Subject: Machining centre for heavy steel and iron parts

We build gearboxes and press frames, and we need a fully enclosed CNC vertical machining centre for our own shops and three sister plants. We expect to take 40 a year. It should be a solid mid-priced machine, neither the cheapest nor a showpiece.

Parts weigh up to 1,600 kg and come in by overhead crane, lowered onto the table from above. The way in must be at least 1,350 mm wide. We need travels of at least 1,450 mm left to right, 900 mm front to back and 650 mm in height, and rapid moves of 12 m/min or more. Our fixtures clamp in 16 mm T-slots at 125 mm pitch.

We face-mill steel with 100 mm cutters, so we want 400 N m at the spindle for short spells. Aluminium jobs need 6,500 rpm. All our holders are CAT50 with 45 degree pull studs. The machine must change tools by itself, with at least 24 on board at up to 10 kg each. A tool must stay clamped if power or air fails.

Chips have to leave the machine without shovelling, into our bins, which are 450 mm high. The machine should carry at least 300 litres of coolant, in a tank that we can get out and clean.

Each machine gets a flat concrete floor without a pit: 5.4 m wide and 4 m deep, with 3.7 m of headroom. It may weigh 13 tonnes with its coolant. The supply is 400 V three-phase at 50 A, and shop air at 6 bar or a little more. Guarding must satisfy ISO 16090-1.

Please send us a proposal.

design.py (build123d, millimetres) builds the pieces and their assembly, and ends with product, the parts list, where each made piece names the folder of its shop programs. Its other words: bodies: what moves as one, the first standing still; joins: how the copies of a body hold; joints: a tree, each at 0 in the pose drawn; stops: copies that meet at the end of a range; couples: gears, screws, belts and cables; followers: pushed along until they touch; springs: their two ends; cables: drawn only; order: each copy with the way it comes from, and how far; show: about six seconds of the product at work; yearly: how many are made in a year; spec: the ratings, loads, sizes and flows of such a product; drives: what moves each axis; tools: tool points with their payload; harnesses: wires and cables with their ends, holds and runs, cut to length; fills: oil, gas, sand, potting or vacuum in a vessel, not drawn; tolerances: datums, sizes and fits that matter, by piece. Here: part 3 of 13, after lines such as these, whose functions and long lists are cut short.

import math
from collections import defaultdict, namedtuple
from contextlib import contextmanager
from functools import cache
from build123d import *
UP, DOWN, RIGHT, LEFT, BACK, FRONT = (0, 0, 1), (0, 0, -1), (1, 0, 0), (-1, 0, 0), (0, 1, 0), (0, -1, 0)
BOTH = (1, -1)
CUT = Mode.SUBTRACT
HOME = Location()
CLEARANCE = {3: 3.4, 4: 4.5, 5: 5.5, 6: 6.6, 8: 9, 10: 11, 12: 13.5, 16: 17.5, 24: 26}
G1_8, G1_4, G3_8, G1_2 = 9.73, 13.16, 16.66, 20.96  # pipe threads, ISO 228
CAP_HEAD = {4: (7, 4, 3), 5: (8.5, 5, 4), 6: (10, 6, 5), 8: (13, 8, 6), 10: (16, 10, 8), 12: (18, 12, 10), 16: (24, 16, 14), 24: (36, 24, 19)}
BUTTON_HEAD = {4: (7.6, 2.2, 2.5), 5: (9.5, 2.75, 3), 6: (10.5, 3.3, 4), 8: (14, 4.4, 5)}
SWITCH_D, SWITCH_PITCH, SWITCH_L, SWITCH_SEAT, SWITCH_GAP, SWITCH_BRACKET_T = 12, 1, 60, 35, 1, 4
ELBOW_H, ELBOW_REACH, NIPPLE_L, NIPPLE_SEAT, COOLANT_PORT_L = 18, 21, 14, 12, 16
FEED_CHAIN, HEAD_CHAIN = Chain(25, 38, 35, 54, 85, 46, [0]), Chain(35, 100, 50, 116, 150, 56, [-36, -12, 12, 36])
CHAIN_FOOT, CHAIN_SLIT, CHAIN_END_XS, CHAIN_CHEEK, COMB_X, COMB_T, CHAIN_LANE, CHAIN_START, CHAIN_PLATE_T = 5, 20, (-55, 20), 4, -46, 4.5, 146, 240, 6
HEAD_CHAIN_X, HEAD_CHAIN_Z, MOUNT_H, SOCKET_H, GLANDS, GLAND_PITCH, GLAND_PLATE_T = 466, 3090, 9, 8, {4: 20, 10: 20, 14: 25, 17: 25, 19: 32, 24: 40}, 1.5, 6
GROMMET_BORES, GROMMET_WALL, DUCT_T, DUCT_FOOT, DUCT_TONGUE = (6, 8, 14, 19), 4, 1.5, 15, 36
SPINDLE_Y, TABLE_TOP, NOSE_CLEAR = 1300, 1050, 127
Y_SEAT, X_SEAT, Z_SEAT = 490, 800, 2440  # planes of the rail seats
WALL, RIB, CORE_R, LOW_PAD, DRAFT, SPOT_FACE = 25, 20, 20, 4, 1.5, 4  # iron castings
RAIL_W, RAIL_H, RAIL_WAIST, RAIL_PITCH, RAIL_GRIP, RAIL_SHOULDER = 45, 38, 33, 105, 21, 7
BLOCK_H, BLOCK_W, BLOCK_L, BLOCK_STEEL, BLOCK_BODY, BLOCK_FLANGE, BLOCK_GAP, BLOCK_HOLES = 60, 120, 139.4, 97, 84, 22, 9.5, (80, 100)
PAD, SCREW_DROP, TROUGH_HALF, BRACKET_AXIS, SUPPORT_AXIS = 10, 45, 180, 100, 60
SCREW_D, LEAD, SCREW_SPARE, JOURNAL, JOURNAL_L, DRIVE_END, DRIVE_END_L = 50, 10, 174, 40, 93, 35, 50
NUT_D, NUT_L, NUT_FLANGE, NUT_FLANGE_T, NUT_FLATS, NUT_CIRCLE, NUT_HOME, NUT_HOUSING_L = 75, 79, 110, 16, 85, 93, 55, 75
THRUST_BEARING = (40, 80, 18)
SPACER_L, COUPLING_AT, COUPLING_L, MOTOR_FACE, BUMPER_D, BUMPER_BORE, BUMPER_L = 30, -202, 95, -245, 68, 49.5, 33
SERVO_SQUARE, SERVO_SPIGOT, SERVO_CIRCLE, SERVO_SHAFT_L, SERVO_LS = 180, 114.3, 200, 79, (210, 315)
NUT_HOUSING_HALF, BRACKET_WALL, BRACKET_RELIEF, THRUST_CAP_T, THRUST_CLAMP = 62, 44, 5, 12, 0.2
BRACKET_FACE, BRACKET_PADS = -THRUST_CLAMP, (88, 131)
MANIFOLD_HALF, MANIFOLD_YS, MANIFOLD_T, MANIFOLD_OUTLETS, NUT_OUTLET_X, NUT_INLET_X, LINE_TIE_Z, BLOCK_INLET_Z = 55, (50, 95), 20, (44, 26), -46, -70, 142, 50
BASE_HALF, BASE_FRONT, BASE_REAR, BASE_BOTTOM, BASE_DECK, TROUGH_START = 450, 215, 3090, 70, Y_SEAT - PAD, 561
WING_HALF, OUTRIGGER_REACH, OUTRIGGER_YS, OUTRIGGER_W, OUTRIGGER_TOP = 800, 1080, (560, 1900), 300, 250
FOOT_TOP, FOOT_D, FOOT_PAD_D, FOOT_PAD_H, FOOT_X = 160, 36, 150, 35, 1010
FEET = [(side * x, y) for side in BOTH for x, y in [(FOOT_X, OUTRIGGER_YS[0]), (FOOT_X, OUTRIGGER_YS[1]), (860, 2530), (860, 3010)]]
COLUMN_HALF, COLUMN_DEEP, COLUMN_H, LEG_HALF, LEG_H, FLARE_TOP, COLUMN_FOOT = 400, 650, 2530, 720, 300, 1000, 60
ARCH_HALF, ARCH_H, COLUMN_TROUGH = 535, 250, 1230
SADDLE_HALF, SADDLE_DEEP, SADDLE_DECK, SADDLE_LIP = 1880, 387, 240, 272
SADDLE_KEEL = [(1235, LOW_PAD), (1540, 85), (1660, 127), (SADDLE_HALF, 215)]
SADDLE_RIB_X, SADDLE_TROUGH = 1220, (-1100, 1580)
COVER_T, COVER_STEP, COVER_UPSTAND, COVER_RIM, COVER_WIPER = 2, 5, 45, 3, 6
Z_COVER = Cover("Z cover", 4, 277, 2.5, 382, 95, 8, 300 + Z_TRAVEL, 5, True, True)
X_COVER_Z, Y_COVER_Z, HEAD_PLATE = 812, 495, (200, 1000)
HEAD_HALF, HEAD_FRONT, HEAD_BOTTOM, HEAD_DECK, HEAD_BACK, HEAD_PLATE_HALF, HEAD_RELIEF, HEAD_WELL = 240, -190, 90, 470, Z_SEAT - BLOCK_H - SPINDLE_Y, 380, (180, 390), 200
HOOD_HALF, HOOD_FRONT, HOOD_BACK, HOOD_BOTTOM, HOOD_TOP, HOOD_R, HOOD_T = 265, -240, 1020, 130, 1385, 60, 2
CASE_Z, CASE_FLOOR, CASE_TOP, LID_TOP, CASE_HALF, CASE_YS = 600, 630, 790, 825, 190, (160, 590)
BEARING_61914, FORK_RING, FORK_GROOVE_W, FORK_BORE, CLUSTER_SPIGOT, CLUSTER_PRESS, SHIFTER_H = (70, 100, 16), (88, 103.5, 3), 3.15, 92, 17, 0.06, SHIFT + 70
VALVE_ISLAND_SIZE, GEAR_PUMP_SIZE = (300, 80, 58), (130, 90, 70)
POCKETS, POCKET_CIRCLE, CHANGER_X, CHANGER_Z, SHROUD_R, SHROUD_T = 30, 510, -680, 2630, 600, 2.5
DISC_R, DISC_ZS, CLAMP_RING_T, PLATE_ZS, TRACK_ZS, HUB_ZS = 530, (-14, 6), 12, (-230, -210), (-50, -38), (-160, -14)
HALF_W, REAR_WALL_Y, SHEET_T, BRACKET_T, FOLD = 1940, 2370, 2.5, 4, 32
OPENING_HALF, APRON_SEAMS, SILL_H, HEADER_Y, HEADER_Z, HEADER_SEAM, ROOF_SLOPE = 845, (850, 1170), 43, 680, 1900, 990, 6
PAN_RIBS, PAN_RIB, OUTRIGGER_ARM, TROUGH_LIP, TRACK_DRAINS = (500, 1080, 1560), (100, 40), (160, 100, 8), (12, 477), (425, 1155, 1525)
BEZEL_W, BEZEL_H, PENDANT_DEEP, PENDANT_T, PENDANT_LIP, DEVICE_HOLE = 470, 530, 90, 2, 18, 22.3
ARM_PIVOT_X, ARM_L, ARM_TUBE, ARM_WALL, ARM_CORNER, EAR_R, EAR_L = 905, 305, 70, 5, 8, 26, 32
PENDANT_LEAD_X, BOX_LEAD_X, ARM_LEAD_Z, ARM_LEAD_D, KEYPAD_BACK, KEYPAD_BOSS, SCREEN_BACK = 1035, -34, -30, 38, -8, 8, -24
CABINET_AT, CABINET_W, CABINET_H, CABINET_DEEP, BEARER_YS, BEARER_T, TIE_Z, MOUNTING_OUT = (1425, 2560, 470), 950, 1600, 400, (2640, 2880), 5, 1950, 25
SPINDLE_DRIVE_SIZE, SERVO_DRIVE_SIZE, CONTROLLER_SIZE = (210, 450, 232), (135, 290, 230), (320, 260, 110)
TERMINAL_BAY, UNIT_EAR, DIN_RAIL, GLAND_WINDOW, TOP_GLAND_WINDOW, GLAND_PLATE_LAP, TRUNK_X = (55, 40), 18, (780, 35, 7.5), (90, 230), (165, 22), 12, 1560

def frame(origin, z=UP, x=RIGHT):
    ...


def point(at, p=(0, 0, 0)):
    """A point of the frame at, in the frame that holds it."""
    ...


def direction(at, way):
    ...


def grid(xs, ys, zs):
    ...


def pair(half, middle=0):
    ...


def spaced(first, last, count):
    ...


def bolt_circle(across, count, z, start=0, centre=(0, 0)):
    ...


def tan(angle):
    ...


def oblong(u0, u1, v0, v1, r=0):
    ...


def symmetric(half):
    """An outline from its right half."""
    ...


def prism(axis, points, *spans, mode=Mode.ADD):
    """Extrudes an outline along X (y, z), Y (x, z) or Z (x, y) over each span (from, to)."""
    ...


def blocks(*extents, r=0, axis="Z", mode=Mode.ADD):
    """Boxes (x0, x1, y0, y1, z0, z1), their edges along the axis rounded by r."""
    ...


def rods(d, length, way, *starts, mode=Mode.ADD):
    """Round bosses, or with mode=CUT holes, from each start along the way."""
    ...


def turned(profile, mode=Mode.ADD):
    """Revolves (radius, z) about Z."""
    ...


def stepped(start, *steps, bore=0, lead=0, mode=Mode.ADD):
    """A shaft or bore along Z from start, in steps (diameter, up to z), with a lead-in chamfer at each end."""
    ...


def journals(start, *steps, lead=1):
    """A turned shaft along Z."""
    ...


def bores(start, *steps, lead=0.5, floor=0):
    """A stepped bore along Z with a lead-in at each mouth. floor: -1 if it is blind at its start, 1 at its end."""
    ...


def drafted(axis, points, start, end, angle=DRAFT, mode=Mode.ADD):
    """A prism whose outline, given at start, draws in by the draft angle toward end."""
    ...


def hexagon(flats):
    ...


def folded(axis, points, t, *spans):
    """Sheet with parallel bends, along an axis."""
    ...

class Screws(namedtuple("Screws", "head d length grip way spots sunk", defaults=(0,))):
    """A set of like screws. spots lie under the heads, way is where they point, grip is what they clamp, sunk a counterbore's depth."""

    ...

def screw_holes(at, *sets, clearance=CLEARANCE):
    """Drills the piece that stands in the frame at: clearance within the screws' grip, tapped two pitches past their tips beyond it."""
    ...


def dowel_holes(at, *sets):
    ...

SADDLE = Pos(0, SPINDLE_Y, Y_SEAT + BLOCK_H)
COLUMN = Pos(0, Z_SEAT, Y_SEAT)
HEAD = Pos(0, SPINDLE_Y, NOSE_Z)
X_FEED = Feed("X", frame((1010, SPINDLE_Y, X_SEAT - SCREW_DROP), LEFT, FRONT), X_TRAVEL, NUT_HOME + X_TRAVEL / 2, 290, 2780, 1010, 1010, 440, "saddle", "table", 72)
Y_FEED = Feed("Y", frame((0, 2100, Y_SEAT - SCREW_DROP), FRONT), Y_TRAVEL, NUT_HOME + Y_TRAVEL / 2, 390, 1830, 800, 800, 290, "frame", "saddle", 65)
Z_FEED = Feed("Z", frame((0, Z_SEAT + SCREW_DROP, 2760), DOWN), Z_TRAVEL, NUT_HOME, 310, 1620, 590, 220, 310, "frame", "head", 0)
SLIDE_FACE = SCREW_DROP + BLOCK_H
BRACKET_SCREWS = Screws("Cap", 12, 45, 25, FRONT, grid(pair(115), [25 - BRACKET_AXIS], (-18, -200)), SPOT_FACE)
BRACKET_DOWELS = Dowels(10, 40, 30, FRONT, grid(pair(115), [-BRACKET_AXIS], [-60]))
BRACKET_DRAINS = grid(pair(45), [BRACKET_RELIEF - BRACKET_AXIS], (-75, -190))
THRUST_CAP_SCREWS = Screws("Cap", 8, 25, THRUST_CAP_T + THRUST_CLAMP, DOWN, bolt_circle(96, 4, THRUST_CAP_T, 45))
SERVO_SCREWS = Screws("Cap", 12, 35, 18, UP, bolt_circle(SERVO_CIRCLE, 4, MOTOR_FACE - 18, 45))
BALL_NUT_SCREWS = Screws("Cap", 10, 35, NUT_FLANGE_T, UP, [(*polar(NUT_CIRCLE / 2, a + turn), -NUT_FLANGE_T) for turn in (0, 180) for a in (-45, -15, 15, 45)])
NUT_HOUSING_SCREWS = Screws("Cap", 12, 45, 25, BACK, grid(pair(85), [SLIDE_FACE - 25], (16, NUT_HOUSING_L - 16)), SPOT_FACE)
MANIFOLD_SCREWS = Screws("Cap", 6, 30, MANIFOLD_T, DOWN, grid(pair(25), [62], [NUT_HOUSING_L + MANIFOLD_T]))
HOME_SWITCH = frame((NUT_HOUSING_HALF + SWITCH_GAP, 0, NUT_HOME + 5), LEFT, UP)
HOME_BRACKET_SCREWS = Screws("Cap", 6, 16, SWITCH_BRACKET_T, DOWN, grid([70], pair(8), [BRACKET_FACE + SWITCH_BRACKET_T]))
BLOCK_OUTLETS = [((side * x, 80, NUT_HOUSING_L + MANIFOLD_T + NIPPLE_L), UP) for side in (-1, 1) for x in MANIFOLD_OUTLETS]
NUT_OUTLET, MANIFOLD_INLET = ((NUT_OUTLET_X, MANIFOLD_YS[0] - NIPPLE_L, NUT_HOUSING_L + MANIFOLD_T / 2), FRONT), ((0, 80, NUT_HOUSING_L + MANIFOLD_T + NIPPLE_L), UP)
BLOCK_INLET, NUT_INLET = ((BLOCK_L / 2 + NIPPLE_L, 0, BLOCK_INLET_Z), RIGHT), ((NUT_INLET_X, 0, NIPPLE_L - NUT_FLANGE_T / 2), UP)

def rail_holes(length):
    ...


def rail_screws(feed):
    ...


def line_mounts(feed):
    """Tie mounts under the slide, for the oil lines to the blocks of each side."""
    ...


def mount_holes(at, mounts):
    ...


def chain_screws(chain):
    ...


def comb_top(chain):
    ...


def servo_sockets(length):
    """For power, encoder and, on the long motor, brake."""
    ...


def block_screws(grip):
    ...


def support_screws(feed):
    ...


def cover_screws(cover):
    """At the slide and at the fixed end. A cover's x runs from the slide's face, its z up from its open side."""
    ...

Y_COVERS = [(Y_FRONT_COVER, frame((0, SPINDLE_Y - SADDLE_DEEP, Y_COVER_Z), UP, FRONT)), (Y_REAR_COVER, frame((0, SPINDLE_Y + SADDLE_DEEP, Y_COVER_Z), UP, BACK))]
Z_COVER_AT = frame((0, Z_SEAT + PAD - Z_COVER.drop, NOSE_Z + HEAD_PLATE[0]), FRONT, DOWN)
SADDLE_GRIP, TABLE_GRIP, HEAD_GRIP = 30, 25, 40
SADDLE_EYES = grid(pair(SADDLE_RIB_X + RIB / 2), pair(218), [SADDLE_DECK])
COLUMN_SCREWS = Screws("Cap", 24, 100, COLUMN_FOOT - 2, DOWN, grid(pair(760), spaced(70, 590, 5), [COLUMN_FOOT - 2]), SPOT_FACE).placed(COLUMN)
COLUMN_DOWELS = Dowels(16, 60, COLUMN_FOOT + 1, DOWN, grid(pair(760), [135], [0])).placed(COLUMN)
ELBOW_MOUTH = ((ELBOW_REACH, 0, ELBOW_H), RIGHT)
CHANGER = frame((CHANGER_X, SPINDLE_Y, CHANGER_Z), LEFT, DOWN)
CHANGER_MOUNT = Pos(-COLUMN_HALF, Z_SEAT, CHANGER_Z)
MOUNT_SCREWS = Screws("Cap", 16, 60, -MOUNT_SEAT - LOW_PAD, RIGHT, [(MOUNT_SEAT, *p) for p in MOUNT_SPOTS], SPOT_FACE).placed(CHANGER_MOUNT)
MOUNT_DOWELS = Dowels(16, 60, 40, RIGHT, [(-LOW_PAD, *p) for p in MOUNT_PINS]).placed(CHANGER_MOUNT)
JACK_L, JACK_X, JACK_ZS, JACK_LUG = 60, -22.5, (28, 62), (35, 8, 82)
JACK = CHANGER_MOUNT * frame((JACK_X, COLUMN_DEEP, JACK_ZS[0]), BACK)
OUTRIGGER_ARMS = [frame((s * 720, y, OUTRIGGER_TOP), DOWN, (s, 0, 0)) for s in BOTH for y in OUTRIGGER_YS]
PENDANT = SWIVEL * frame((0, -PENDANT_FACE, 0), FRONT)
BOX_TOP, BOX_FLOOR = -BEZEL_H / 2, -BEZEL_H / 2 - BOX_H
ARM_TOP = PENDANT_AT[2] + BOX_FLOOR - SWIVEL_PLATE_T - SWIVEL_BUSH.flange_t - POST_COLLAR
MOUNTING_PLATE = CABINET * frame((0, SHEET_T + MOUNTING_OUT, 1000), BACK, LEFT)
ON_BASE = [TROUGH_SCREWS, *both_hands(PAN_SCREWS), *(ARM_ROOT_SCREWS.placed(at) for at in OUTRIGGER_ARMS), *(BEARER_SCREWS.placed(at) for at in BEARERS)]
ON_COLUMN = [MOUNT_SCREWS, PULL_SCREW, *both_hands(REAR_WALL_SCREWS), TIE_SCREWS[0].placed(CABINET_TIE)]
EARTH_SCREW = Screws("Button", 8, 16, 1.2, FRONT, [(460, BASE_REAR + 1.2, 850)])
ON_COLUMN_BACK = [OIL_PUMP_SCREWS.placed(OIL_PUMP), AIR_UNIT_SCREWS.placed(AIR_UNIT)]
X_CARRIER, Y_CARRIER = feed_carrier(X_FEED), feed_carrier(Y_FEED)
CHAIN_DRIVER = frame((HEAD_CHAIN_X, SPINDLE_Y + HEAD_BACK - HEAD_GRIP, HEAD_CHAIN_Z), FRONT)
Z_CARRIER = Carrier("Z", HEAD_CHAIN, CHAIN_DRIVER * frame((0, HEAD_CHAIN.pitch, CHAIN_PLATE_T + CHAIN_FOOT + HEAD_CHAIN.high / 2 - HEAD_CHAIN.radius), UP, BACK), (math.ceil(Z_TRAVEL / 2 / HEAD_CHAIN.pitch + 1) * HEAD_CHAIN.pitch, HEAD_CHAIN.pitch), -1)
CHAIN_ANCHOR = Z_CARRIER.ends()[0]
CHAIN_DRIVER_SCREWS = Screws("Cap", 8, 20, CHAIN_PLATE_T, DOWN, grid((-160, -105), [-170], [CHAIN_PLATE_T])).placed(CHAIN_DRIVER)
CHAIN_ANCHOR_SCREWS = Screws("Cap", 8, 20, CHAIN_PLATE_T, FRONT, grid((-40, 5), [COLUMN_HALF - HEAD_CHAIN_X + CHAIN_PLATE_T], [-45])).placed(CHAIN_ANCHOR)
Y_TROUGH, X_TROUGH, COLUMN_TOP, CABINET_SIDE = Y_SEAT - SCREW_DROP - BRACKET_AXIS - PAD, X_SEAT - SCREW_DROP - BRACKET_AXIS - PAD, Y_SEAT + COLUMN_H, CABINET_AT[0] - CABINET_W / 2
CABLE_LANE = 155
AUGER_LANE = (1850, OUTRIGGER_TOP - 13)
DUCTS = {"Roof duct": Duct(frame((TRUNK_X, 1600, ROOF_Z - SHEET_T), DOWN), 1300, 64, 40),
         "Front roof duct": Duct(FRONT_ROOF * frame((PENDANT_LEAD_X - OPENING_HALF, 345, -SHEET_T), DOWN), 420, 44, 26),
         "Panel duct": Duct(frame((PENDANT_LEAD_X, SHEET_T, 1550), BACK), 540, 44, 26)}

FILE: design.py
GROMMETS = {f"{name} grommet": (bore, at) for name, bore, at in (
    ("floor", 8, frame((AUGER_LANE[0], sum(BEARER_YS) / 2, CABINET_AT[2]), DOWN)), ("wall", 8, frame((AUGER_LANE[0], REAR_WALL_Y + SHEET_T, AUGER_LANE[1]), BACK)),
    ("skirt", 8, frame((HALF_W, 300, AUGER_LANE[1]), RIGHT, UP)), ("roof", 19, frame((TRUNK_X, REAR_WALL_Y + SHEET_T, 2348), BACK)),
    ("right lamp", 6, frame((850, HEADER_Y + SHEET_T, 2140), BACK)), ("left lamp", 6, frame((-850, HEADER_Y + SHEET_T, 2140), BACK)),
    ("header", 14, frame((PENDANT_LEAD_X, HEADER_Y + SHEET_T, 2058), BACK)), ("panel", 19, frame((ARM_PIVOT_X, 0, ARM_TOP + ARM_LEAD_Z), FRONT)),
    ("pendant", 14, PENDANT * frame((BOX_LEAD_X, BOX_TOP + PENDANT_T, -62), BACK)))}
# Tie mounts: z out of what carries them, x along the bundle
BASE_MOUNTS = {name: frame((x, y, Y_TROUGH), UP, BACK) for name, x, y in (("X trough 1", CABLE_LANE, 2650), ("X trough 2", CABLE_LANE, 1950), ("Y trough", 110, 2780))}
SADDLE_MOUNTS = {f"saddle {k}": Pos(x, SPINDLE_Y + y, X_TROUGH) for k, (x, y) in enumerate(((440, 115), (640, -135), (820, -145)), 1)}
TABLE_MOUNTS = {**line_mounts(X_FEED), "table rib": line_mounts(X_FEED)["X way oil 2"] * Pos(-35, 0, 0)}
COLUMN_MOUNTS = {
    **{name: frame((x, BASE_REAR, 820), BACK, UP) for name, x in (("X drop", CABLE_LANE), ("Y drop", 110))},
    **{name: frame((x, BASE_REAR, z), BACK) for name, x, z in (("X back", 380, 1180), ("Y back", 380, 1230), ("air back", 200, 2250), ("coolant back", 200, 2310), ("changer back 1", 200, 2860), ("changer back 2", -200, 2860), ("pump back 1", 600, 930), ("pump back 2", -380, 930))},
    **{name: frame((COLUMN_HALF, y, z), RIGHT, UP) for name, y, z in (("signal side", 2540, 2100), ("spindle side", 2604, 2100), ("Z side 1", 2880, 2100), ("Z side 2", 2880, 2750), ("changer side", 2930, 2100))},
    "Z top": Pos(250, 2880, COLUMN_TOP), "coolant side": frame((-COLUMN_HALF, 2850, 1900), LEFT, UP)}
CHANGER_MOUNTS = {**{f"bracket {k}": CHANGER_MOUNT * frame((-22, y, 210), UP, BACK) for k, y in enumerate((360, -320, -720), 1)},
                  **{f"rib {k}": CHANGER_MOUNT * frame((70, -480, z), RIGHT, UP) for k, z in enumerate((177.5, -87.5), 1)}}
PLATE_MOUNTS, LID_MOUNTS = {"plate": CHANGER * Pos(40, -245, PLATE_ZS[1])}, {"lid": HEAD * Pos(0, 180, LID_TOP)}
HEAD_MOUNTS = {"head top": HEAD * Pos(HEAD_HALF - RIB / 2, 1004, 960), "head deck": HEAD * frame((220, -10, HEAD_DECK), UP, BACK), "plate top": HEAD * Pos(250, HEAD_BACK - HEAD_GRIP / 2, HEAD_PLATE[1]),
               **{f"plate back {k}": HEAD * frame((125, HEAD_BACK, z), BACK, UP) for k, z in enumerate((930, 690), 1)}}
CHANGER_LEAD_HOLE = (-250, -260)

# Bridges for cable ties, cut in the sheet itself: {name: (copy, frame as of a tie mount)}
HOOD_TIES = {name: ("Head cover-1", HEAD * frame((HOOD_HALF, y, z), RIGHT, BACK)) for name, y, z in (("pod signals", 830, 780), ("pod air", 830, 880), ("pod coolant", 500, 580))}
HOOD_TIES["hood button"] = ("Head cover-1", HEAD * frame((HOOD_HALF - HOOD_T, 60, 560), LEFT, BACK))
ARM_TIES = {f"arm {k}": (f"Outrigger arm-{k}", at * Pos(AUGER_LANE[0] - 720, 0, 0) * Rot(0, 0, 90)) for k, at in enumerate(OUTRIGGER_ARMS[:2], 1)}
PLATE_TIES = {"riser": ("Mounting plate-1", MOUNTING_PLATE * frame((CABINET_AT[0] - TRUNK_X, 170, 0), UP, BACK))}
LEDGE_TIES = {f"ledge {k}": (f"{'Centre' if abs(x) < HEADER_SEAM else 'Right' if x > 0 else 'Left'} header-1", Pos(x, HEADER_Y + 25, HEADER_Z + SHEET_T))
              for k, x in enumerate((1420, 1160, 960, 520, 90, -340, -760, -1230, -1700), 1)}
DUCT_TIES = {f"{name.lower()} {end}": (f"{name}-1", duct.at * frame((0, y, duct.deep - DUCT_T), DOWN, BACK)) for name, duct in DUCTS.items() for end, y in enumerate(pair((duct.length + DUCT_TONGUE) / 2), 1)}
TIES = {**HOOD_TIES, **ARM_TIES, **PLATE_TIES, **LEDGE_TIES, **DUCT_TIES}
# Sockets and ports of bought units: (mouth, way out)
SWITCH_LEAD, ENCODER_SOCKET, GEAR_PUMP_SOCKET, SHIFTER_SOCKET = ((0, 0, -SWITCH_L), DOWN), ((0, -62 - SOCKET_H, 15), FRONT), ((0, 0, 162), UP), ((0, 0, SHIFTER_H + SOCKET_H), UP)
SPINDLE_MOTOR_SOCKETS = [((x, 195 + SOCKET_H, z), BACK) for x, z in ((0, 240), (-40, 320), (40, 320))]
VALVE_SOCKETS = {name: (at, UP) for name, at in zip(("released", "clamped", "gear", "nozzle", "pump", "bus"), grid((88, 128), (-24, 0, 24), [VALVE_ISLAND_SIZE[2] + SOCKET_H]))}
VALVE_SOCKETS["button"] = ((55, -24, VALVE_ISLAND_SIZE[2] + SOCKET_H), UP)
NOZZLE_SOCKET, NOZZLE_INLET, COOLANT_OUTLET = ((15, 36 + SOCKET_H, -35), BACK), ((30 + NIPPLE_L, 0, -32), RIGHT), ((95, 0, 30), RIGHT)
CAM_BOX_SOCKETS, INDEXER_SOCKET, AUGER_SOCKET = [((-12, 598 + SOCKET_H, 400), BACK), ((35, 300 + SOCKET_H, 505), BACK)], ((-260, -25 - SOCKET_H, -72), FRONT), ((30 + SOCKET_H, 65, 145), RIGHT)
TILTER_SOCKET, TILTER_INLET = ((-280 - SOCKET_H, -89, 20), LEFT), ((-280 - NIPPLE_L, -89, 44), LEFT)
OIL_OUTLETS = [*(((-80 - NIPPLE_L, y, 60), LEFT) for y in (40, 70)), *(((x, 110 + NIPPLE_L, 60), BACK) for x in (-50, -20))]
AIR_OUTLETS = [((x, 32 + NIPPLE_L, 50), BACK) for x in (28, 56)]
PRESSURE_SOCKET = ((101, -70 - SOCKET_H, 50), FRONT)
OIL_PUMP_SOCKET, COOLANT_PUMP_SOCKET, LEVEL_SOCKET = ((50 + SOCKET_H, 70, 40), RIGHT), ((30 + SOCKET_H, 96, 112), RIGHT), ((0, 0, 35 + SOCKET_H), UP)
GUARD_SOCKETS, GUARD_TRUNK_SOCKET = [((x, 25 + SOCKET_H, 22), BACK) for x in spaced(-45, 45, 4)], ((-45, -25 - SOCKET_H, 22), FRONT)
SCREEN_SOCKETS = [((x, 40, SCREEN_BACK - 10), FRONT) for x in (-10, 60, 125)]


def unit_screws(size):
    """The spindle drive hangs on four screws, the light units on two."""
    xs = pair(size[0] / 2 - 15) if size == SPINDLE_DRIVE_SIZE else [0]
    return Screws("Button", 5, 10, 3, DOWN, grid(xs, pair(size[1] / 2 - 8), [3]))


# ---------------------------------------------------------------- Standard parts

def make_cap_screw(d, length):  # ISO 4762
    across, high, key = CAP_HEAD[d]
    with BuildPart() as screw:
        stepped(-length, (d, 0), (across, high), lead=0.6)
        prism("Z", hexagon(key), (0.45 * high, high), mode=CUT)
    return screw.part


def make_button_screw(d, length):  # ISO 7380
    across, high, key = BUTTON_HEAD[d]
    with BuildPart() as screw:
        turned([(0, -length), (d / 2, -length), (d / 2, 0), (across / 2, 0), (across / 2, 0.15 * high), (0.45 * across, 0.4 * high), (0.25 * across, high), (0, high)])
        prism("Z", hexagon(key), (0.4 * high, high), mode=CUT)
    return screw.part


def hexagon_nut(d, flats, high):
    with BuildPart() as nut:
        prism("Z", hexagon(flats), (0, high))
        stepped(0, (1.16 * flats, high), bore=d, lead=0.09 * flats, mode=Mode.INTERSECT)
    return nut.part


def slotted_nut(d, across, high):
    with BuildPart() as nut:
        stepped(0, (across, high), bore=d, lead=1.5)
        with PolarLocations(across / 2, 4):
            Box(6, 7, 2 * high, mode=CUT)
    return nut.part


def bearing_ring(size, outer, rows=1):
    """One ring of a ball bearing (bore, outside, width), or of a matched set of them; the inner one carries the balls."""
    bore, across, wide = size
    mean, ball, middles = (bore + across) / 4, 0.28 * (across - bore), [(k + 0.5) * wide for k in range(rows)]
    with BuildPart() as ring:
        if outer:
            stepped(0, (across, rows * wide), bore=2 * mean + 0.6 * ball, lead=1)
            for z in middles:
                turned(oblong(*pair(0.52 * ball, mean), *pair(0.52 * ball, z), 0.5 * ball), CUT)
        else:
            stepped(0, (2 * mean - 0.6 * ball, rows * wide), bore=bore)
            for z in middles:
                turned(oblong(*pair(0.5 * ball, mean), *pair(0.5 * ball, z), 0.48 * ball))
    return ring.part


def dowel(d, length):  # ISO 2338
    with BuildPart() as pin:
        stepped(0, (d, length), lead=d / 10)
    return pin.part


def make_dowel_10x40():
    return dowel(10, 40)


def make_dowel_16x60():
    return dowel(16, 60)


def make_gallery_plug():  # ISO 4026, M6 x 6
    with BuildPart() as plug:
        stepped(-6, (6, 0), lead=0.6)
        prism("Z", hexagon(3), (-2.3, 0), mode=CUT)
    return plug.part


def o_ring(bore, cord):
    with BuildPart() as ring:
        Torus((bore + cord) / 2, cord / 2)
    return ring.part


def coil_spring(sizes):
    with BuildPart() as spring:
        stepped(0, (sizes["outer"], sizes["fitted_length"]), bore=sizes["outer"] - 2 * sizes["wire"])
    return spring.part


def nipples(tube, *mouths):
    """The push-in fittings that a bought unit comes with; a mouth is (point, way out)."""
    for at, way in mouths:
        rods(tube + 5, NIPPLE_L + 1, -Vector(way), at)
        rods(tube + 0.1, NIPPLE_SEAT, -Vector(way), at, mode=CUT)


def make_elbow():
    with BuildPart() as elbow:
        stepped(-6, (G1_8, 0), (12, ELBOW_H + 7), lead=0.5)
        prism("Z", hexagon(13), (0, 5))
        rods(11, ELBOW_REACH, LEFT, ELBOW_MOUTH[0])
        rods(6.1, 14, LEFT, ELBOW_MOUTH[0], mode=CUT)
        rods(4, ELBOW_REACH, LEFT, ELBOW_MOUTH[0], mode=CUT)
        stepped(-6, (4.6, ELBOW_H + 3), mode=CUT)
    return elbow.part


def sockets(d, *mouths):
    """The round sockets that a bought unit comes with."""
    for at, way in mouths:
        rods(d, SOCKET_H + 2, -Vector(way), at)
        rods(0.8 * d, SOCKET_H, -Vector(way), at, mode=CUT)
        rods(0.6 * d, SOCKET_H, -Vector(way), Vector(at) - Vector(way))  # the insert with its contacts


def make_tie_mount():
    with BuildPart() as mount:
        stepped(-9, (6, 0), lead=0.5)
        blocks((-10, 10, -6, 6, 0, MOUNT_H), r=3)
        blocks((-5, 5, -6, 6, 3, MOUNT_H - 3), mode=CUT)
    return mount.part


def make_gland(bundle):
    size = GLANDS[bundle]
    with BuildPart() as gland:
        stepped(-GLAND_PLATE_T, (size, 12), (size + 3, 26), lead=1)
        prism("Z", hexagon(size + 4), (0, 5), (12, 20))
        stepped(-GLAND_PLATE_T, (bundle + 3, 14), (bundle + 0.4, 26), mode=CUT)
    return gland.part


def make_grommet(bore):
    hole = bore + 2 * GROMMET_WALL
    with BuildPart() as grommet:
        stepped(-SHEET_T - 2, (hole + 1.2, -SHEET_T), (hole, 0), (hole + 6, 3), bore=bore + 0.1, lead=1)
    return grommet.part


def grommet_holes(at, *names):
    for bore, seat in (GROMMETS[f"{name} grommet"] for name in names):
        own = at.inverse() * seat
        rods(bore + 2 * GROMMET_WALL, SHEET_T, direction(own, DOWN), point(own), mode=CUT)


def tie_slots(at, ties):
    """A slot on each side of every bridge."""
    with Locations(*(at.inverse() * seat for _, seat in ties.values())):
        blocks(*((-5, 5, *pair(3, y), -OUTRIGGER_ARM[2], 0) for y in pair(8.5)), r=1, mode=CUT)


def chain_links(carrier):
    """Its outer cross bars are split, so that cables with their plugs on can be pressed in."""
    chain, (fixed, moving) = carrier.chain, carrier.runs

    def band(inner, outer):
        return [(-fixed, -outer), (outer, -outer, outer), (outer, outer, outer), (-moving, outer), (-moving, inner), (inner, inner, inner), (inner, -inner, inner), (-fixed, -inner)]

    bent = round(math.pi * chain.radius / chain.pitch)
    links = [Pos(-chain.pitch * (k + 0.5), 0, s * chain.radius) for s, run in zip((-1, 1), carrier.runs) for k in range(run // chain.pitch)]
    links += [Rot(0, 180 * (k + 0.5) / bent, 0) * Pos(0, 0, chain.radius) for k in range(bent)]
    with BuildPart() as chain_piece:
        prism("Y", band(*pair(chain.high / 2, chain.radius)), pair(chain.wide / 2))
        prism("Y", band(*pair(chain.room_h / 2, chain.radius)), pair(chain.room_w / 2), mode=CUT)
        prism("Y", band(chain.radius, chain.radius + chain.high), pair(CHAIN_SLIT / 2), mode=CUT)
        with Locations(*links):
            blocks((*pair(0.27 * chain.pitch), *pair(chain.room_w / 2), *pair(0.6 * chain.high)), mode=CUT)
            for side in BOTH:  # the links' pins
                rods(0.4 * chain.high, 1, (0, -side, 0), (0.3 * chain.pitch, side * chain.wide / 2, 0), mode=CUT)
    return chain_piece.part


def make_x_chain():
    return chain_links(X_CARRIER)


def make_y_chain():
    return chain_links(Y_CARRIER)


def make_z_chain():
    return chain_links(Z_CARRIER)


def chain_end(chain):
    """Its cheeks take the last link, and each bundle is tied to a tooth of its comb."""
    half, comb = chain.wide / 2 + CHAIN_CHEEK, (comb_top(chain) - COMB_T + 1, comb_top(chain))
    with BuildPart() as end:
        blocks((*CHAIN_END_XS, *pair(half), 0, CHAIN_FOOT), (COMB_X + 7, COMB_X + 15, *pair(chain.lanes[-1] + 8), 0, comb[1]))
        blocks(*((COMB_X - 9, COMB_X + 10, *pair(5, y), *comb) for y in chain.lanes), r=2)
        prism("Y", [(-25, 0), (CHAIN_END_XS[1], 0), (CHAIN_END_XS[1], chain.high, 10), (-10, chain.high, 10)], *((s * (chain.wide / 2 + 0.5), s * half) for s in BOTH))
        screw_holes(HOME, chain_screws(chain))
    return end.part


def make_chain_end():
    return chain_end(FEED_CHAIN)


def make_z_chain_end():
    return chain_end(HEAD_CHAIN)


def make_chain_driver():  # it takes the Z chain along with the head
    half = HEAD_CHAIN.wide / 2 + CHAIN_CHEEK
    with BuildPart() as driver:
        prism("Z", [(-180, -186, 5), (-86, -186, 5), (-86, -105, 20), (-20, CHAIN_END_XS[0], 20), (half, CHAIN_END_XS[0], 5), (half, CHAIN_END_XS[1], 5), (-90, CHAIN_END_XS[1], 20), (-180, -90, 20)], (0, CHAIN_PLATE_T))
        screw_holes(CHAIN_DRIVER, CHAIN_DRIVER_SCREWS, Z_CARRIER.screws()[1])
    return driver.part


def make_chain_anchor():
    root = COLUMN_HALF - HEAD_CHAIN_X
    with BuildPart() as anchor:
        folded("X", [(root, -65), (root, 0), (HEAD_CHAIN.wide / 2 + CHAIN_CHEEK, 0)], CHAIN_PLATE_T, CHAIN_END_XS)
        screw_holes(CHAIN_ANCHOR, CHAIN_ANCHOR_SCREWS, Z_CARRIER.screws()[0])
    return anchor.part


def make_proximity_switch():  # it looks along +z; its nut locks it in a tapped hole
    with BuildPart() as switch:
        stepped(-SWITCH_L, (SWITCH_D, -50), (10.6, -42), (SWITCH_D, 0), lead=0.5)
        prism("Z", hexagon(17), (-SWITCH_SEAT - 4, -SWITCH_SEAT))
    return switch.part

# ---------------------------------------------------------------- Feed axes

def rail_section(play=0):
    w, n, h = RAIL_W / 2 + play, RAIL_WAIST / 2 + play, RAIL_H + play
    return symmetric([(w, 0), (w, 17), (n, 22), (n, 26), (w, 30.5), (w, h - 2), (w - 2, h)])


def guide_rail(length):
    with BuildPart() as rail:
        prism("X", rail_section(), pair(length / 2))
        with Locations(*grid(rail_holes(length), [0], [RAIL_H])):
            CounterBoreHole(7, 10, RAIL_H - RAIL_GRIP, RAIL_H)
    return rail.part


@cache
def guide_block():
    with BuildPart() as block:
        blocks((*pair(BLOCK_STEEL / 2), *pair(BLOCK_BODY / 2), BLOCK_GAP, BLOCK_H), (*pair(BLOCK_STEEL / 2), *pair(BLOCK_W / 2), BLOCK_H - BLOCK_FLANGE, BLOCK_H))
        blocks((*pair(BLOCK_L / 2), *pair(BLOCK_BODY / 2 - 1), BLOCK_GAP, BLOCK_H - 3))  # end caps with wipers
        prism("X", rail_section(0.15), pair(BLOCK_L), mode=CUT)
        rods(12, BLOCK_FLANGE, DOWN, *block_screws(0).spots, mode=CUT)
        nipples(4, BLOCK_INLET)
    return block.part


def ball_screw(feed):
    end = feed.travel + SCREW_SPARE
    with BuildPart() as screw:
        stepped(-JOURNAL_L - DRIVE_END_L, (DRIVE_END, -JOURNAL_L), (JOURNAL, 0), (SCREW_D, end), (JOURNAL, end + 23), lead=0.5)
    return screw.part


@cache
def ball_nut():
    with BuildPart() as nut:
        stepped(-NUT_FLANGE_T, (NUT_FLANGE, 0), (NUT_D, NUT_L), bore=SCREW_D, lead=0.8)
        Box(NUT_FLANGE + 2, NUT_FLATS, 4 * NUT_L, mode=Mode.INTERSECT)
        rods(CLEARANCE[10], NUT_FLANGE_T, UP, *BALL_NUT_SCREWS.spots, mode=CUT)
        blocks((NUT_INLET_X - 5, 2 - NUT_FLANGE / 2, -5, 5, *pair(5, -NUT_FLANGE_T / 2)))  # oil elbow
        nipples(4, NUT_INLET)
    return nut.part


def make_x_rail():
    return guide_rail(X_FEED.rail_length)


def make_y_rail():
    return guide_rail(Y_FEED.rail_length)


def make_z_rail():
    return guide_rail(Z_FEED.rail_length)


def make_x_ball_screw():
    return ball_screw(X_FEED)


def make_y_ball_screw():
    return ball_screw(Y_FEED)


def make_z_ball_screw():
    return ball_screw(Z_FEED)


make_x_block = make_y_block = make_z_block = guide_block
make_x_ball_nut = make_y_ball_nut = make_z_ball_nut = ball_nut


def nut_housing_casting(stock=0):
    """It draws along the screw; stock lies on both ends and on the top."""
    side, under = NUT_HOUSING_HALF + stock * tan(DRAFT), SLIDE_FACE - 28 - stock * tan(DRAFT)
    drafted("Z", symmetric([(side, 5 - side, 15), (side, under, 8), (side + 42, under, 4), (side + 42, SLIDE_FACE + stock + 2.5)]), -stock, NUT_HOUSING_L + stock)


def make_nut_housing():  # its flank trips the home switch
    with BuildPart() as housing:
        nut_housing_casting()
        split(bisect_by=Plane.XZ.offset(-SLIDE_FACE))
        bores(0, (NUT_D + 0.2, NUT_HOUSING_L), lead=1)
        screw_holes(HOME, BALL_NUT_SCREWS, NUT_HOUSING_SCREWS, MANIFOLD_SCREWS)
    return housing.part


def make_oil_manifold():
    with BuildPart() as manifold:
        blocks((*pair(MANIFOLD_HALF), *MANIFOLD_YS, NUT_HOUSING_L, NUT_HOUSING_L + MANIFOLD_T), r=2)
        nipples(4, *BLOCK_OUTLETS, NUT_OUTLET, MANIFOLD_INLET)
        screw_holes(HOME, MANIFOLD_SCREWS)
    return manifold.part


def make_home_bracket():
    leg, _, high = point(HOME_SWITCH, (0, 0, -SWITCH_SEAT))
    with BuildPart() as bracket:
        folded("Y", [(leg, high + 18), (leg, BRACKET_FACE), (58, BRACKET_FACE)], SWITCH_BRACKET_T, pair(16))
        rods(SWITCH_D, SWITCH_BRACKET_T, LEFT, (leg, 0, high), mode=CUT)
        screw_holes(HOME, HOME_BRACKET_SCREWS)
    return bracket.part


def motor_bracket_casting(stock=0):
    """It is parted over its two pads; stock lies on them and on both ends."""
    parting, foot, top = BRACKET_RELIEF - BRACKET_AXIS, 27 - BRACKET_AXIS, 90
    inner, outer = BRACKET_PADS
    prism("Z", symmetric([(outer + (foot - parting) * tan(DRAFT), parting), (outer, foot, 3), (97, foot, 6), (97 - (top - foot) * tan(DRAFT), top, 12)]), (MOTOR_FACE - 20, 20))
    for side in BOTH:
        lean = stock / BRACKET_RELIEF / 2
        prism("Z", [(side * x, y) for x, y in ((inner, parting), (inner + 0.5 + lean, -BRACKET_AXIS - stock), (outer - 0.5 - lean, -BRACKET_AXIS - stock), (outer, parting))], (MOTOR_FACE - 20, 20))
    ends = [(y, stock and stock + (top - parting - abs(y - parting)) * tan(0.8 * DRAFT)) for y in (parting - 20, parting, top + 1)]
    prism("X", [*((y, MOTOR_FACE - more) for y, more in ends), *((y, BRACKET_FACE + more) for y, more in ends[::-1])], pair(200), mode=Mode.INTERSECT)
    drafted("Y", oblong(-77, 77, MOTOR_FACE + 22, -BRACKET_WALL, 10), top, foot, 2, CUT)  # coupling room
    prism("X", [(top + 1, MOTOR_FACE + 34), (10, MOTOR_FACE + 40, 15), (10, -BRACKET_WALL - 18, 15), (top + 1, -BRACKET_WALL - 12)], pair(100), mode=CUT)


def make_motor_bracket():  # carries the thrust bearings and the servo in one bore line
    with BuildPart() as bracket:
        motor_bracket_casting()
        bores(MOTOR_FACE, (SERVO_SPIGOT + 0.03, MOTOR_FACE + 40), lead=0.5, floor=1)
        bores(-BRACKET_WALL - 15, (54, -2 * THRUST_BEARING[2] - 3), (68, -2 * THRUST_BEARING[2]), (THRUST_BEARING[1], BRACKET_FACE), floor=-1)
        rods(9, 30, BACK, *BRACKET_DRAINS, mode=CUT)
        screw_holes(HOME, BRACKET_SCREWS, THRUST_CAP_SCREWS, SERVO_SCREWS, HOME_BRACKET_SCREWS)
        dowel_holes(HOME, BRACKET_DOWELS)
    return bracket.part


def make_thrust_cap():  # clamps the outer rings
    with BuildPart() as cap:
        journals(0, (112, THRUST_CAP_T), lead=0.5)
        bores(0, (BUMPER_D + 3, THRUST_CAP_T))
        screw_holes(HOME, THRUST_CAP_SCREWS)
    return cap.part


def make_thrust_spacer():
    with BuildPart() as spacer:
        stepped(0, (52, SPACER_L), bore=JOURNAL + 0.1, lead=0.5)
    return spacer.part


def make_thrust_bearing_outer():
    return bearing_ring(THRUST_BEARING, True, rows=2)


def make_thrust_bearing_inner():
    return bearing_ring(THRUST_BEARING, False, rows=2)


def make_lock_nut_m40():
    return slotted_nut(40, 58, 14)


def make_bumper():  # on the screw's ends, behind the travel limits
    with BuildPart() as bumper:
        stepped(0, (BUMPER_D, BUMPER_L), bore=BUMPER_BORE)
    return bumper.part


def make_coupling():
    with BuildPart() as coupling:
        stepped(0, (81, 36), (62, 39), (78, 43), (62, 45.5), (78, 49.5), (62, 52), (78, 56), (62, 59), (81, COUPLING_L), bore=DRIVE_END, lead=1)
        blocks((-0.5, 0.5, 0, 45, 0, 25), (-0.5, 0.5, 0, 45, COUPLING_L - 25, COUPLING_L), mode=CUT)  # slits of the clamp hubs
        rods(16, 30, RIGHT, *grid([16], [29], (13, COUPLING_L - 13)), mode=CUT)
    return coupling.part


def servo_case(length):
    half = SERVO_SQUARE / 2
    with BuildPart() as case:
        blocks((*pair(half), *pair(half), 27 - length, 0))
        chamfer(case.edges().filter_by(Axis.Z), 11)
        with Locations(*bolt_circle(SERVO_CIRCLE + 42, 4, -18, 45)):  # room for the screws
            blocks((-28, 28, -28, 28, -length, 0), r=13, mode=CUT)
        blocks((-45, 45, -45, 45, -length, 27 - length))  # encoder
        sockets(23, *servo_sockets(length))
        rods(SERVO_SPIGOT, 3.2, UP, (0, 0, 0))
        rods(CLEARANCE[12], 18, DOWN, *bolt_circle(SERVO_CIRCLE, 4, 0, 45), mode=CUT)
        rods(DRIVE_END + 0.2, 165, DOWN, (0, 0, 4), mode=CUT)
    return case.part


def make_servo_case():
    return servo_case(SERVO_LS[0])


def make_brake_servo_case():
    return servo_case(SERVO_LS[1])


def make_servo_shaft():
    with BuildPart() as shaft:
        stepped(-160, (DRIVE_END, SERVO_SHAFT_L), lead=1)
    return shaft.part


make_brake_servo_shaft = make_servo_shaft


def make_screw_support():  # BF40
    with BuildPart() as support:
        prism("Z", symmetric([(80, -SUPPORT_AXIS), (80, 30), (50, 30), (50, 50)]), (-1, 36))
        rods(80.1, 40, UP, (0, 0, -2), mode=CUT)
        rods(18, 90, FRONT, *grid(pair(65), [30], [17.5]), mode=CUT)
    return support.part


def make_support_bearing():
    with BuildPart() as bearing:
        stepped(0, (80, 18), bore=JOURNAL, lead=1)
    return bearing.part


def box_size(cover, k):
    """How many steps box k is smaller than the largest."""
    return cover.boxes - 1 - k if cover.grows else k


def make_cover_box(cover, k):
    """Box k of a telescopic cover, 0 at the slide: a roofed channel with a wiper toward the smaller boxes and a drag rim toward the larger."""
    end, last, size = cover.length, k == cover.boxes - 1, box_size(cover, k)

    def section(inset, lift=0):
        half, side = cover.half - size * COVER_STEP - inset, cover.side - size * COVER_STEP - inset + lift
        return symmetric([(half, 0), (half, side), (0, side + cover.rise * half / cover.half)])

    def from_rim(start, stop):
        return (end - stop, end - start) if cover.grows else (start, stop)

    smallest = size == cover.boxes - 1
    with BuildPart() as box:
        prism("X", section(0), (0, end))
        if size:
            prism("X", section(COVER_T + 0.3 - COVER_STEP), from_rim(0, COVER_RIM))
        if not k and cover.ears:
            blocks(*((-24, 0, side * cover.half, side * (cover.half - COVER_T), cover.side - 26, cover.side - 2) for side in BOTH))
        elif not k:
            prism("X", section(-size * COVER_STEP, COVER_UPSTAND), (0, COVER_T))
        prism("X", section(COVER_T), from_rim(cover.lap - 0.5, end - (COVER_T if smallest else COVER_WIPER)), mode=CUT)
        prism("X", section(COVER_STEP + 3), (0, end - COVER_T * last), mode=CUT)
        if not smallest:
            prism("X", section(COVER_STEP - 0.3), from_rim(cover.lap, end), mode=CUT)
        if last:
            blocks((end - COVER_T, end, -330, 330, -cover.drop, 0))
            if cover.foot:
                blocks((end, end + 32, -330, 330, -cover.drop, COVER_T - cover.drop))
            screw_holes(Pos(cover.span - end, 0, 0), cover_screws(cover)[1])
        if not k:
            screw_holes(HOME, *cover_screws(cover)[0])
    return box.part


# ---------------------------------------------------------------- Castings and table

def cells(start, end, count):
    """The rooms between evenly spaced ribs."""
    edges = spaced(start - RIB / 2, end + RIB / 2, count + 1)
    return [(round(a + RIB / 2), round(b - RIB / 2)) for a, b in zip(edges, edges[1:])]


def feed_seats(feed, at):
    """On the casting in the frame at: rail pads, one with a datum shoulder, and pads for the screw's two bearings."""
    along, far, floor = pair(feed.rail_length / 2 + 5, feed.rail_middle), feed.travel + SCREW_SPARE, -BRACKET_AXIS - PAD - 5
    edge = feed.gauge + RAIL_W / 2
    with Locations(at.inverse() * feed.at):
        blocks(*((*pair(35, x), SCREW_DROP - PAD - 5, SCREW_DROP, *along) for x in pair(feed.gauge)), (edge, feed.gauge + 35, SCREW_DROP, SCREW_DROP + RAIL_SHOULDER, *along))
        blocks((-137, 137, floor, -BRACKET_AXIS, MOTOR_FACE - 5, BRACKET_FACE + 5), (-90, 90, floor, -SUPPORT_AXIS, far - 10, far + 45), r=10, axis="Y")


def chain_bed(carrier, at):
    """The strip in the trough that the chain's lower run lies on."""
    with Locations(at.inverse() * carrier.ends()[0]):
        blocks((CHAIN_END_XS[1] + 10, 2 * carrier.runs[0], *pair(carrier.chain.wide / 2), -5, CHAIN_FOOT), r=10)


def chain_boss(carrier, at, high):
    with Locations(at.inverse() * carrier.ends()[1]):
        blocks((CHAIN_END_XS[0], CHAIN_END_XS[1] + 5, *pair(25), -high, 0), r=10)


def feed_holes(feed, at):
    screw_holes(at, rail_screws(feed)._replace(sunk=0), BRACKET_SCREWS.placed(feed.at), support_screws(feed))
    dowel_holes(at, BRACKET_DOWELS.placed(feed.at))


def base_casting():
    floor, trough = BASE_BOTTOM + WALL, Y_SEAT - SCREW_DROP - BRACKET_AXIS - PAD
    bays, wing_bays = cells(BASE_FRONT + WALL, BASE_REAR - WALL, 9), cells(Z_SEAT + PAD + WALL, BASE_REAR - WALL, 2)
    with BuildPart() as base:
        blocks((*pair(BASE_HALF), BASE_FRONT, BASE_REAR, BASE_BOTTOM, BASE_DECK), (*pair(WING_HALF), Z_SEAT + PAD, BASE_REAR, BASE_BOTTOM, BASE_DECK), r=CORE_R)
        blocks(*((s * ARCH_HALF, s * WING_HALF, Z_SEAT + PAD, BASE_REAR, BASE_DECK, Y_SEAT) for s in BOTH), r=CORE_R)  # column pads
        prism("Y", symmetric([(OUTRIGGER_REACH, BASE_BOTTOM), (OUTRIGGER_REACH, FOOT_TOP, 10), (950, FOOT_TOP, 10), (950, OUTRIGGER_TOP, 10), (700, OUTRIGGER_TOP, 40), (BASE_HALF - 10, 330)]), *(pair(OUTRIGGER_W / 2, y) for y in OUTRIGGER_YS))
        blocks(*((*pair(80, x - math.copysign(20, x)), *pair(60, y), BASE_BOTTOM, FOOT_TOP) for x, y in FEET if y > Z_SEAT), r=CORE_R)
        blocks((*pair(TROUGH_HALF), TROUGH_START, BASE_REAR + 50, trough, Y_SEAT), r=CORE_R, mode=CUT)
        rooms = [(s * (TROUGH_HALF + WALL), s * (BASE_HALF - WALL), *bay, floor, BASE_DECK - 30) for s in BOTH for bay in bays]
        rooms += [(*pair(TROUGH_HALF), *bay, floor, (BASE_DECK if bay[1] < TROUGH_START else trough) - 30) for bay in bays]
        rooms += [(s * BASE_HALF, s * (WING_HALF - WALL), *bay, floor, BASE_DECK - 55) for s in BOTH for bay in wing_bays]
        rooms += [(s * BASE_HALF, s * 920, *pair(OUTRIGGER_W / 2 - WALL, y), floor, OUTRIGGER_TOP - 35) for s in BOTH for y in OUTRIGGER_YS]
        blocks(*rooms, r=CORE_R, mode=CUT)
        rods(140, WALL, UP, *(((r[0] + r[1]) / 2, (r[2] + r[3]) / 2, BASE_BOTTOM) for r in rooms), mode=CUT)  # core holes
        rods(90, 2 * BASE_HALF, RIGHT, *((-BASE_HALF, sum(bays[k]) / 2, 200) for k in (2, 6)), mode=CUT)  # for lifting bars
        feed_seats(Y_FEED, HOME)
        chain_bed(Y_CARRIER, HOME)
    return base.part


def make_base():
    with BuildPart() as base:
        add(base_casting())
        rods(FOOT_D, FOOT_TOP, UP, *((x, y, 0) for x, y in FEET), mode=CUT)
        feed_holes(Y_FEED, HOME)
        screw_holes(HOME, COLUMN_SCREWS, *(cover_screws(cover)[1].placed(at) for cover, at in Y_COVERS), Y_CARRIER.screws()[0], *ON_BASE)
        mount_holes(HOME, BASE_MOUNTS)
        dowel_holes(HOME, COLUMN_DOWELS)
    return base.part


def make_levelling_screw():  # M36 x 2
    with BuildPart() as screw:
        stepped(0, (30, 15), (FOOT_D, 165), lead=2)
        prism("Z", hexagon(27), (165, 190))
    return screw.part


def make_levelling_nut():
    return hexagon_nut(FOOT_D, 55, 18)


def make_levelling_pad():
    with BuildPart() as pad:
        turned([(0, 0), (FOOT_PAD_D / 2, 0), (FOOT_PAD_D / 2, 18), (35, FOOT_PAD_H), (15.25, FOOT_PAD_H), (15.25, FOOT_PAD_H - 10), (0, FOOT_PAD_H - 10)])
    return pad.part


def column_casting():
    trough, back = SCREW_DROP + BRACKET_AXIS + PAD, COLUMN_DEEP - WALL
    storeys = cells(FLARE_TOP + RIB / 2, COLUMN_H - WALL, 4)
    flare = [(LEG_HALF - WALL, ARCH_H + 35, 10), (COLUMN_HALF - WALL, FLARE_TOP - RIB / 2, CORE_R), (RIB / 2, FLARE_TOP - RIB / 2, CORE_R), (RIB / 2, ARCH_H + 35, CORE_R)]
    with BuildPart() as column:
        prism("Y", symmetric([(ARCH_HALF, ARCH_H, 30), (ARCH_HALF, 0), (WING_HALF, 0), (WING_HALF, COLUMN_FOOT), (LEG_HALF, COLUMN_FOOT, 12), (LEG_HALF, LEG_H, 100), (COLUMN_HALF, FLARE_TOP, 200), (COLUMN_HALF, COLUMN_H, CORE_R)]), (PAD, COLUMN_DEEP))
        blocks((*pair(TROUGH_HALF), -30, trough, COLUMN_TROUGH, COLUMN_H), r=CORE_R, mode=CUT)
        for side in BOTH:
            prism("Y", [(side * x, z, r) for x, z, r in flare], (PAD + 35, back), mode=CUT)
        inner, cheek = COLUMN_HALF - WALL, TROUGH_HALF + WALL
        prism("Z", symmetric([(cheek, trough + 30, CORE_R), (cheek, PAD + 35, CORE_R), (inner, PAD + 35, CORE_R), (inner, back, CORE_R)]), *storeys, mode=CUT)
        blocks((*pair(cheek + 2 * CORE_R), PAD + 35, trough + 60, storeys[0][0], COLUMN_TROUGH - WALL), mode=CUT)
        blocks(*((s * (ARCH_HALF + 35), s * (LEG_HALF - 35), PAD + 35, COLUMN_DEEP, COLUMN_FOOT, ARCH_H) for s in BOTH), r=CORE_R, axis="Y", mode=CUT)
        rods(220, WALL, BACK, *((0, back, sum(storey) / 2) for storey in storeys), *grid(pair(260), [back], [560]), mode=CUT)  # core holes
        rods(160, storeys[-1][0] - storeys[0][1], UP, (0, 410, storeys[0][1]), mode=CUT)
        rods(70, 2 * COLUMN_HALF, RIGHT, (-COLUMN_HALF, 330, COLUMN_H - 90), mode=CUT)  # for a lifting bar
        blocks(*((-COLUMN_HALF - LOW_PAD, 20 - inner, 45, 480, *pair(32, z - Y_SEAT)) for z in {z for _, _, z in MOUNT_SCREWS.spots}), r=CORE_R, axis="X")  # pads for the changer
        blocks((-COLUMN_HALF - 40, 20 - inner, COLUMN_DEEP - JACK_LUG[0], COLUMN_DEEP, *(CHANGER_Z - Y_SEAT + z for z in JACK_LUG[1:])), r=10, axis="Y")  # lug for the screws that align it
        feed_seats(Z_FEED, COLUMN)
    return column.part


def make_column():
    with BuildPart() as column:
        add(column_casting())
        feed_holes(Z_FEED, COLUMN)
        dowel_holes(COLUMN, COLUMN_DOWELS, MOUNT_DOWELS)
        rods(12, JACK_LUG[0], FRONT, point(COLUMN.inverse() * JACK), mode=CUT)
        screw_holes(COLUMN, COLUMN_SCREWS, cover_screws(Z_COVER)[1].placed(Z_COVER_AT), CHAIN_ANCHOR_SCREWS, EARTH_SCREW, *ON_COLUMN, *ON_COLUMN_BACK)
        mount_holes(COLUMN, COLUMN_MOUNTS)
    return column.part


def saddle_casting():
    trough, inner, outer = SADDLE_DECK - SCREW_DROP - BRACKET_AXIS, TROUGH_HALF + WALL, SADDLE_DEEP - WALL
    block_bay, keel = pair(100, Y_FEED.gauge), SADDLE_RIB_X
    closed = [(RIB / 2, block_bay[0] - RIB), *cells(block_bay[1] + RIB, keel, 2)]
    with BuildPart() as saddle:
        prism("Y", symmetric([*SADDLE_KEEL, (SADDLE_HALF, SADDLE_LIP)]), pair(SADDLE_DEEP))
        nut_y = point(SADDLE.inverse() * Y_FEED.at, (0, 0, Y_FEED.nut + NUT_HOUSING_L / 2))[1]
        blocks((-112, 112, *pair(45, nut_y), 0, PAD), *((*pair(70, x), *pair(60, y), 0, PAD) for x in pair(Y_FEED.gauge) for y in pair(Y_FEED.block_half)), r=10)  # pads
        blocks((*pair(SADDLE_HALF), *pair(SADDLE_DEEP - RIB), SADDLE_DECK, SADDLE_LIP + 20), r=6, axis="X", mode=CUT)
        blocks((*SADDLE_TROUGH, *pair(TROUGH_HALF), trough, SADDLE_LIP), (1420, SADDLE_TROUGH[1], *pair(TROUGH_HALF), 0, SADDLE_LIP), r=CORE_R, mode=CUT)  # screw trough and its drain
        rooms = [(s * a, s * b, t * inner, t * outer, SADDLE_GRIP, SADDLE_DECK - WALL) for s in BOTH for t in BOTH for a, b in (*closed, block_bay)]
        rooms += [(s * a, s * b, t * inner, t * outer, 0, SADDLE_DECK - WALL) for s in BOTH for t in BOTH for a, b in cells(keel + RIB, 1780, 2)]
        rooms += [(*bay, *pair(TROUGH_HALF), 0, trough - 30) for bay in (*cells(SADDLE_TROUGH[0], -130, 3), *cells(130, 1300, 3))]
        rooms += [(*bay, *pair(TROUGH_HALF), 0, SADDLE_DECK - WALL) for bay in (*cells(-1780, SADDLE_TROUGH[0] - WALL, 2), (SADDLE_TROUGH[1] + WALL, 1780))]
        rooms += [(*pair(CHAIN_LANE + 30), *pair(40, point(SADDLE.inverse() * Y_FEED.at, (0, 0, Y_FEED.nut + LINE_TIE_Z))[1]), 0, trough - 30)]  # for the oil lines
        blocks(*rooms, r=CORE_R, mode=CUT)
        rods(90, SADDLE_GRIP, UP, *((s * (b - 80), t * (inner + outer) / 2, 0) for s in BOTH for t in BOTH for a, b in closed), mode=CUT)  # core holes
        blocks(*((*pair(80, x), t * (outer - 1), t * SADDLE_DEEP, SADDLE_GRIP + 2, 115) for x in pair(Y_FEED.gauge) for t in BOTH), r=15, axis="Y", mode=CUT)  # way to the block screws
        rods(60, 75, DOWN, *SADDLE_EYES)
        feed_seats(X_FEED, SADDLE)
        chain_bed(X_CARRIER, SADDLE)
        chain_boss(Y_CARRIER, SADDLE, trough - 20)
    return saddle.part
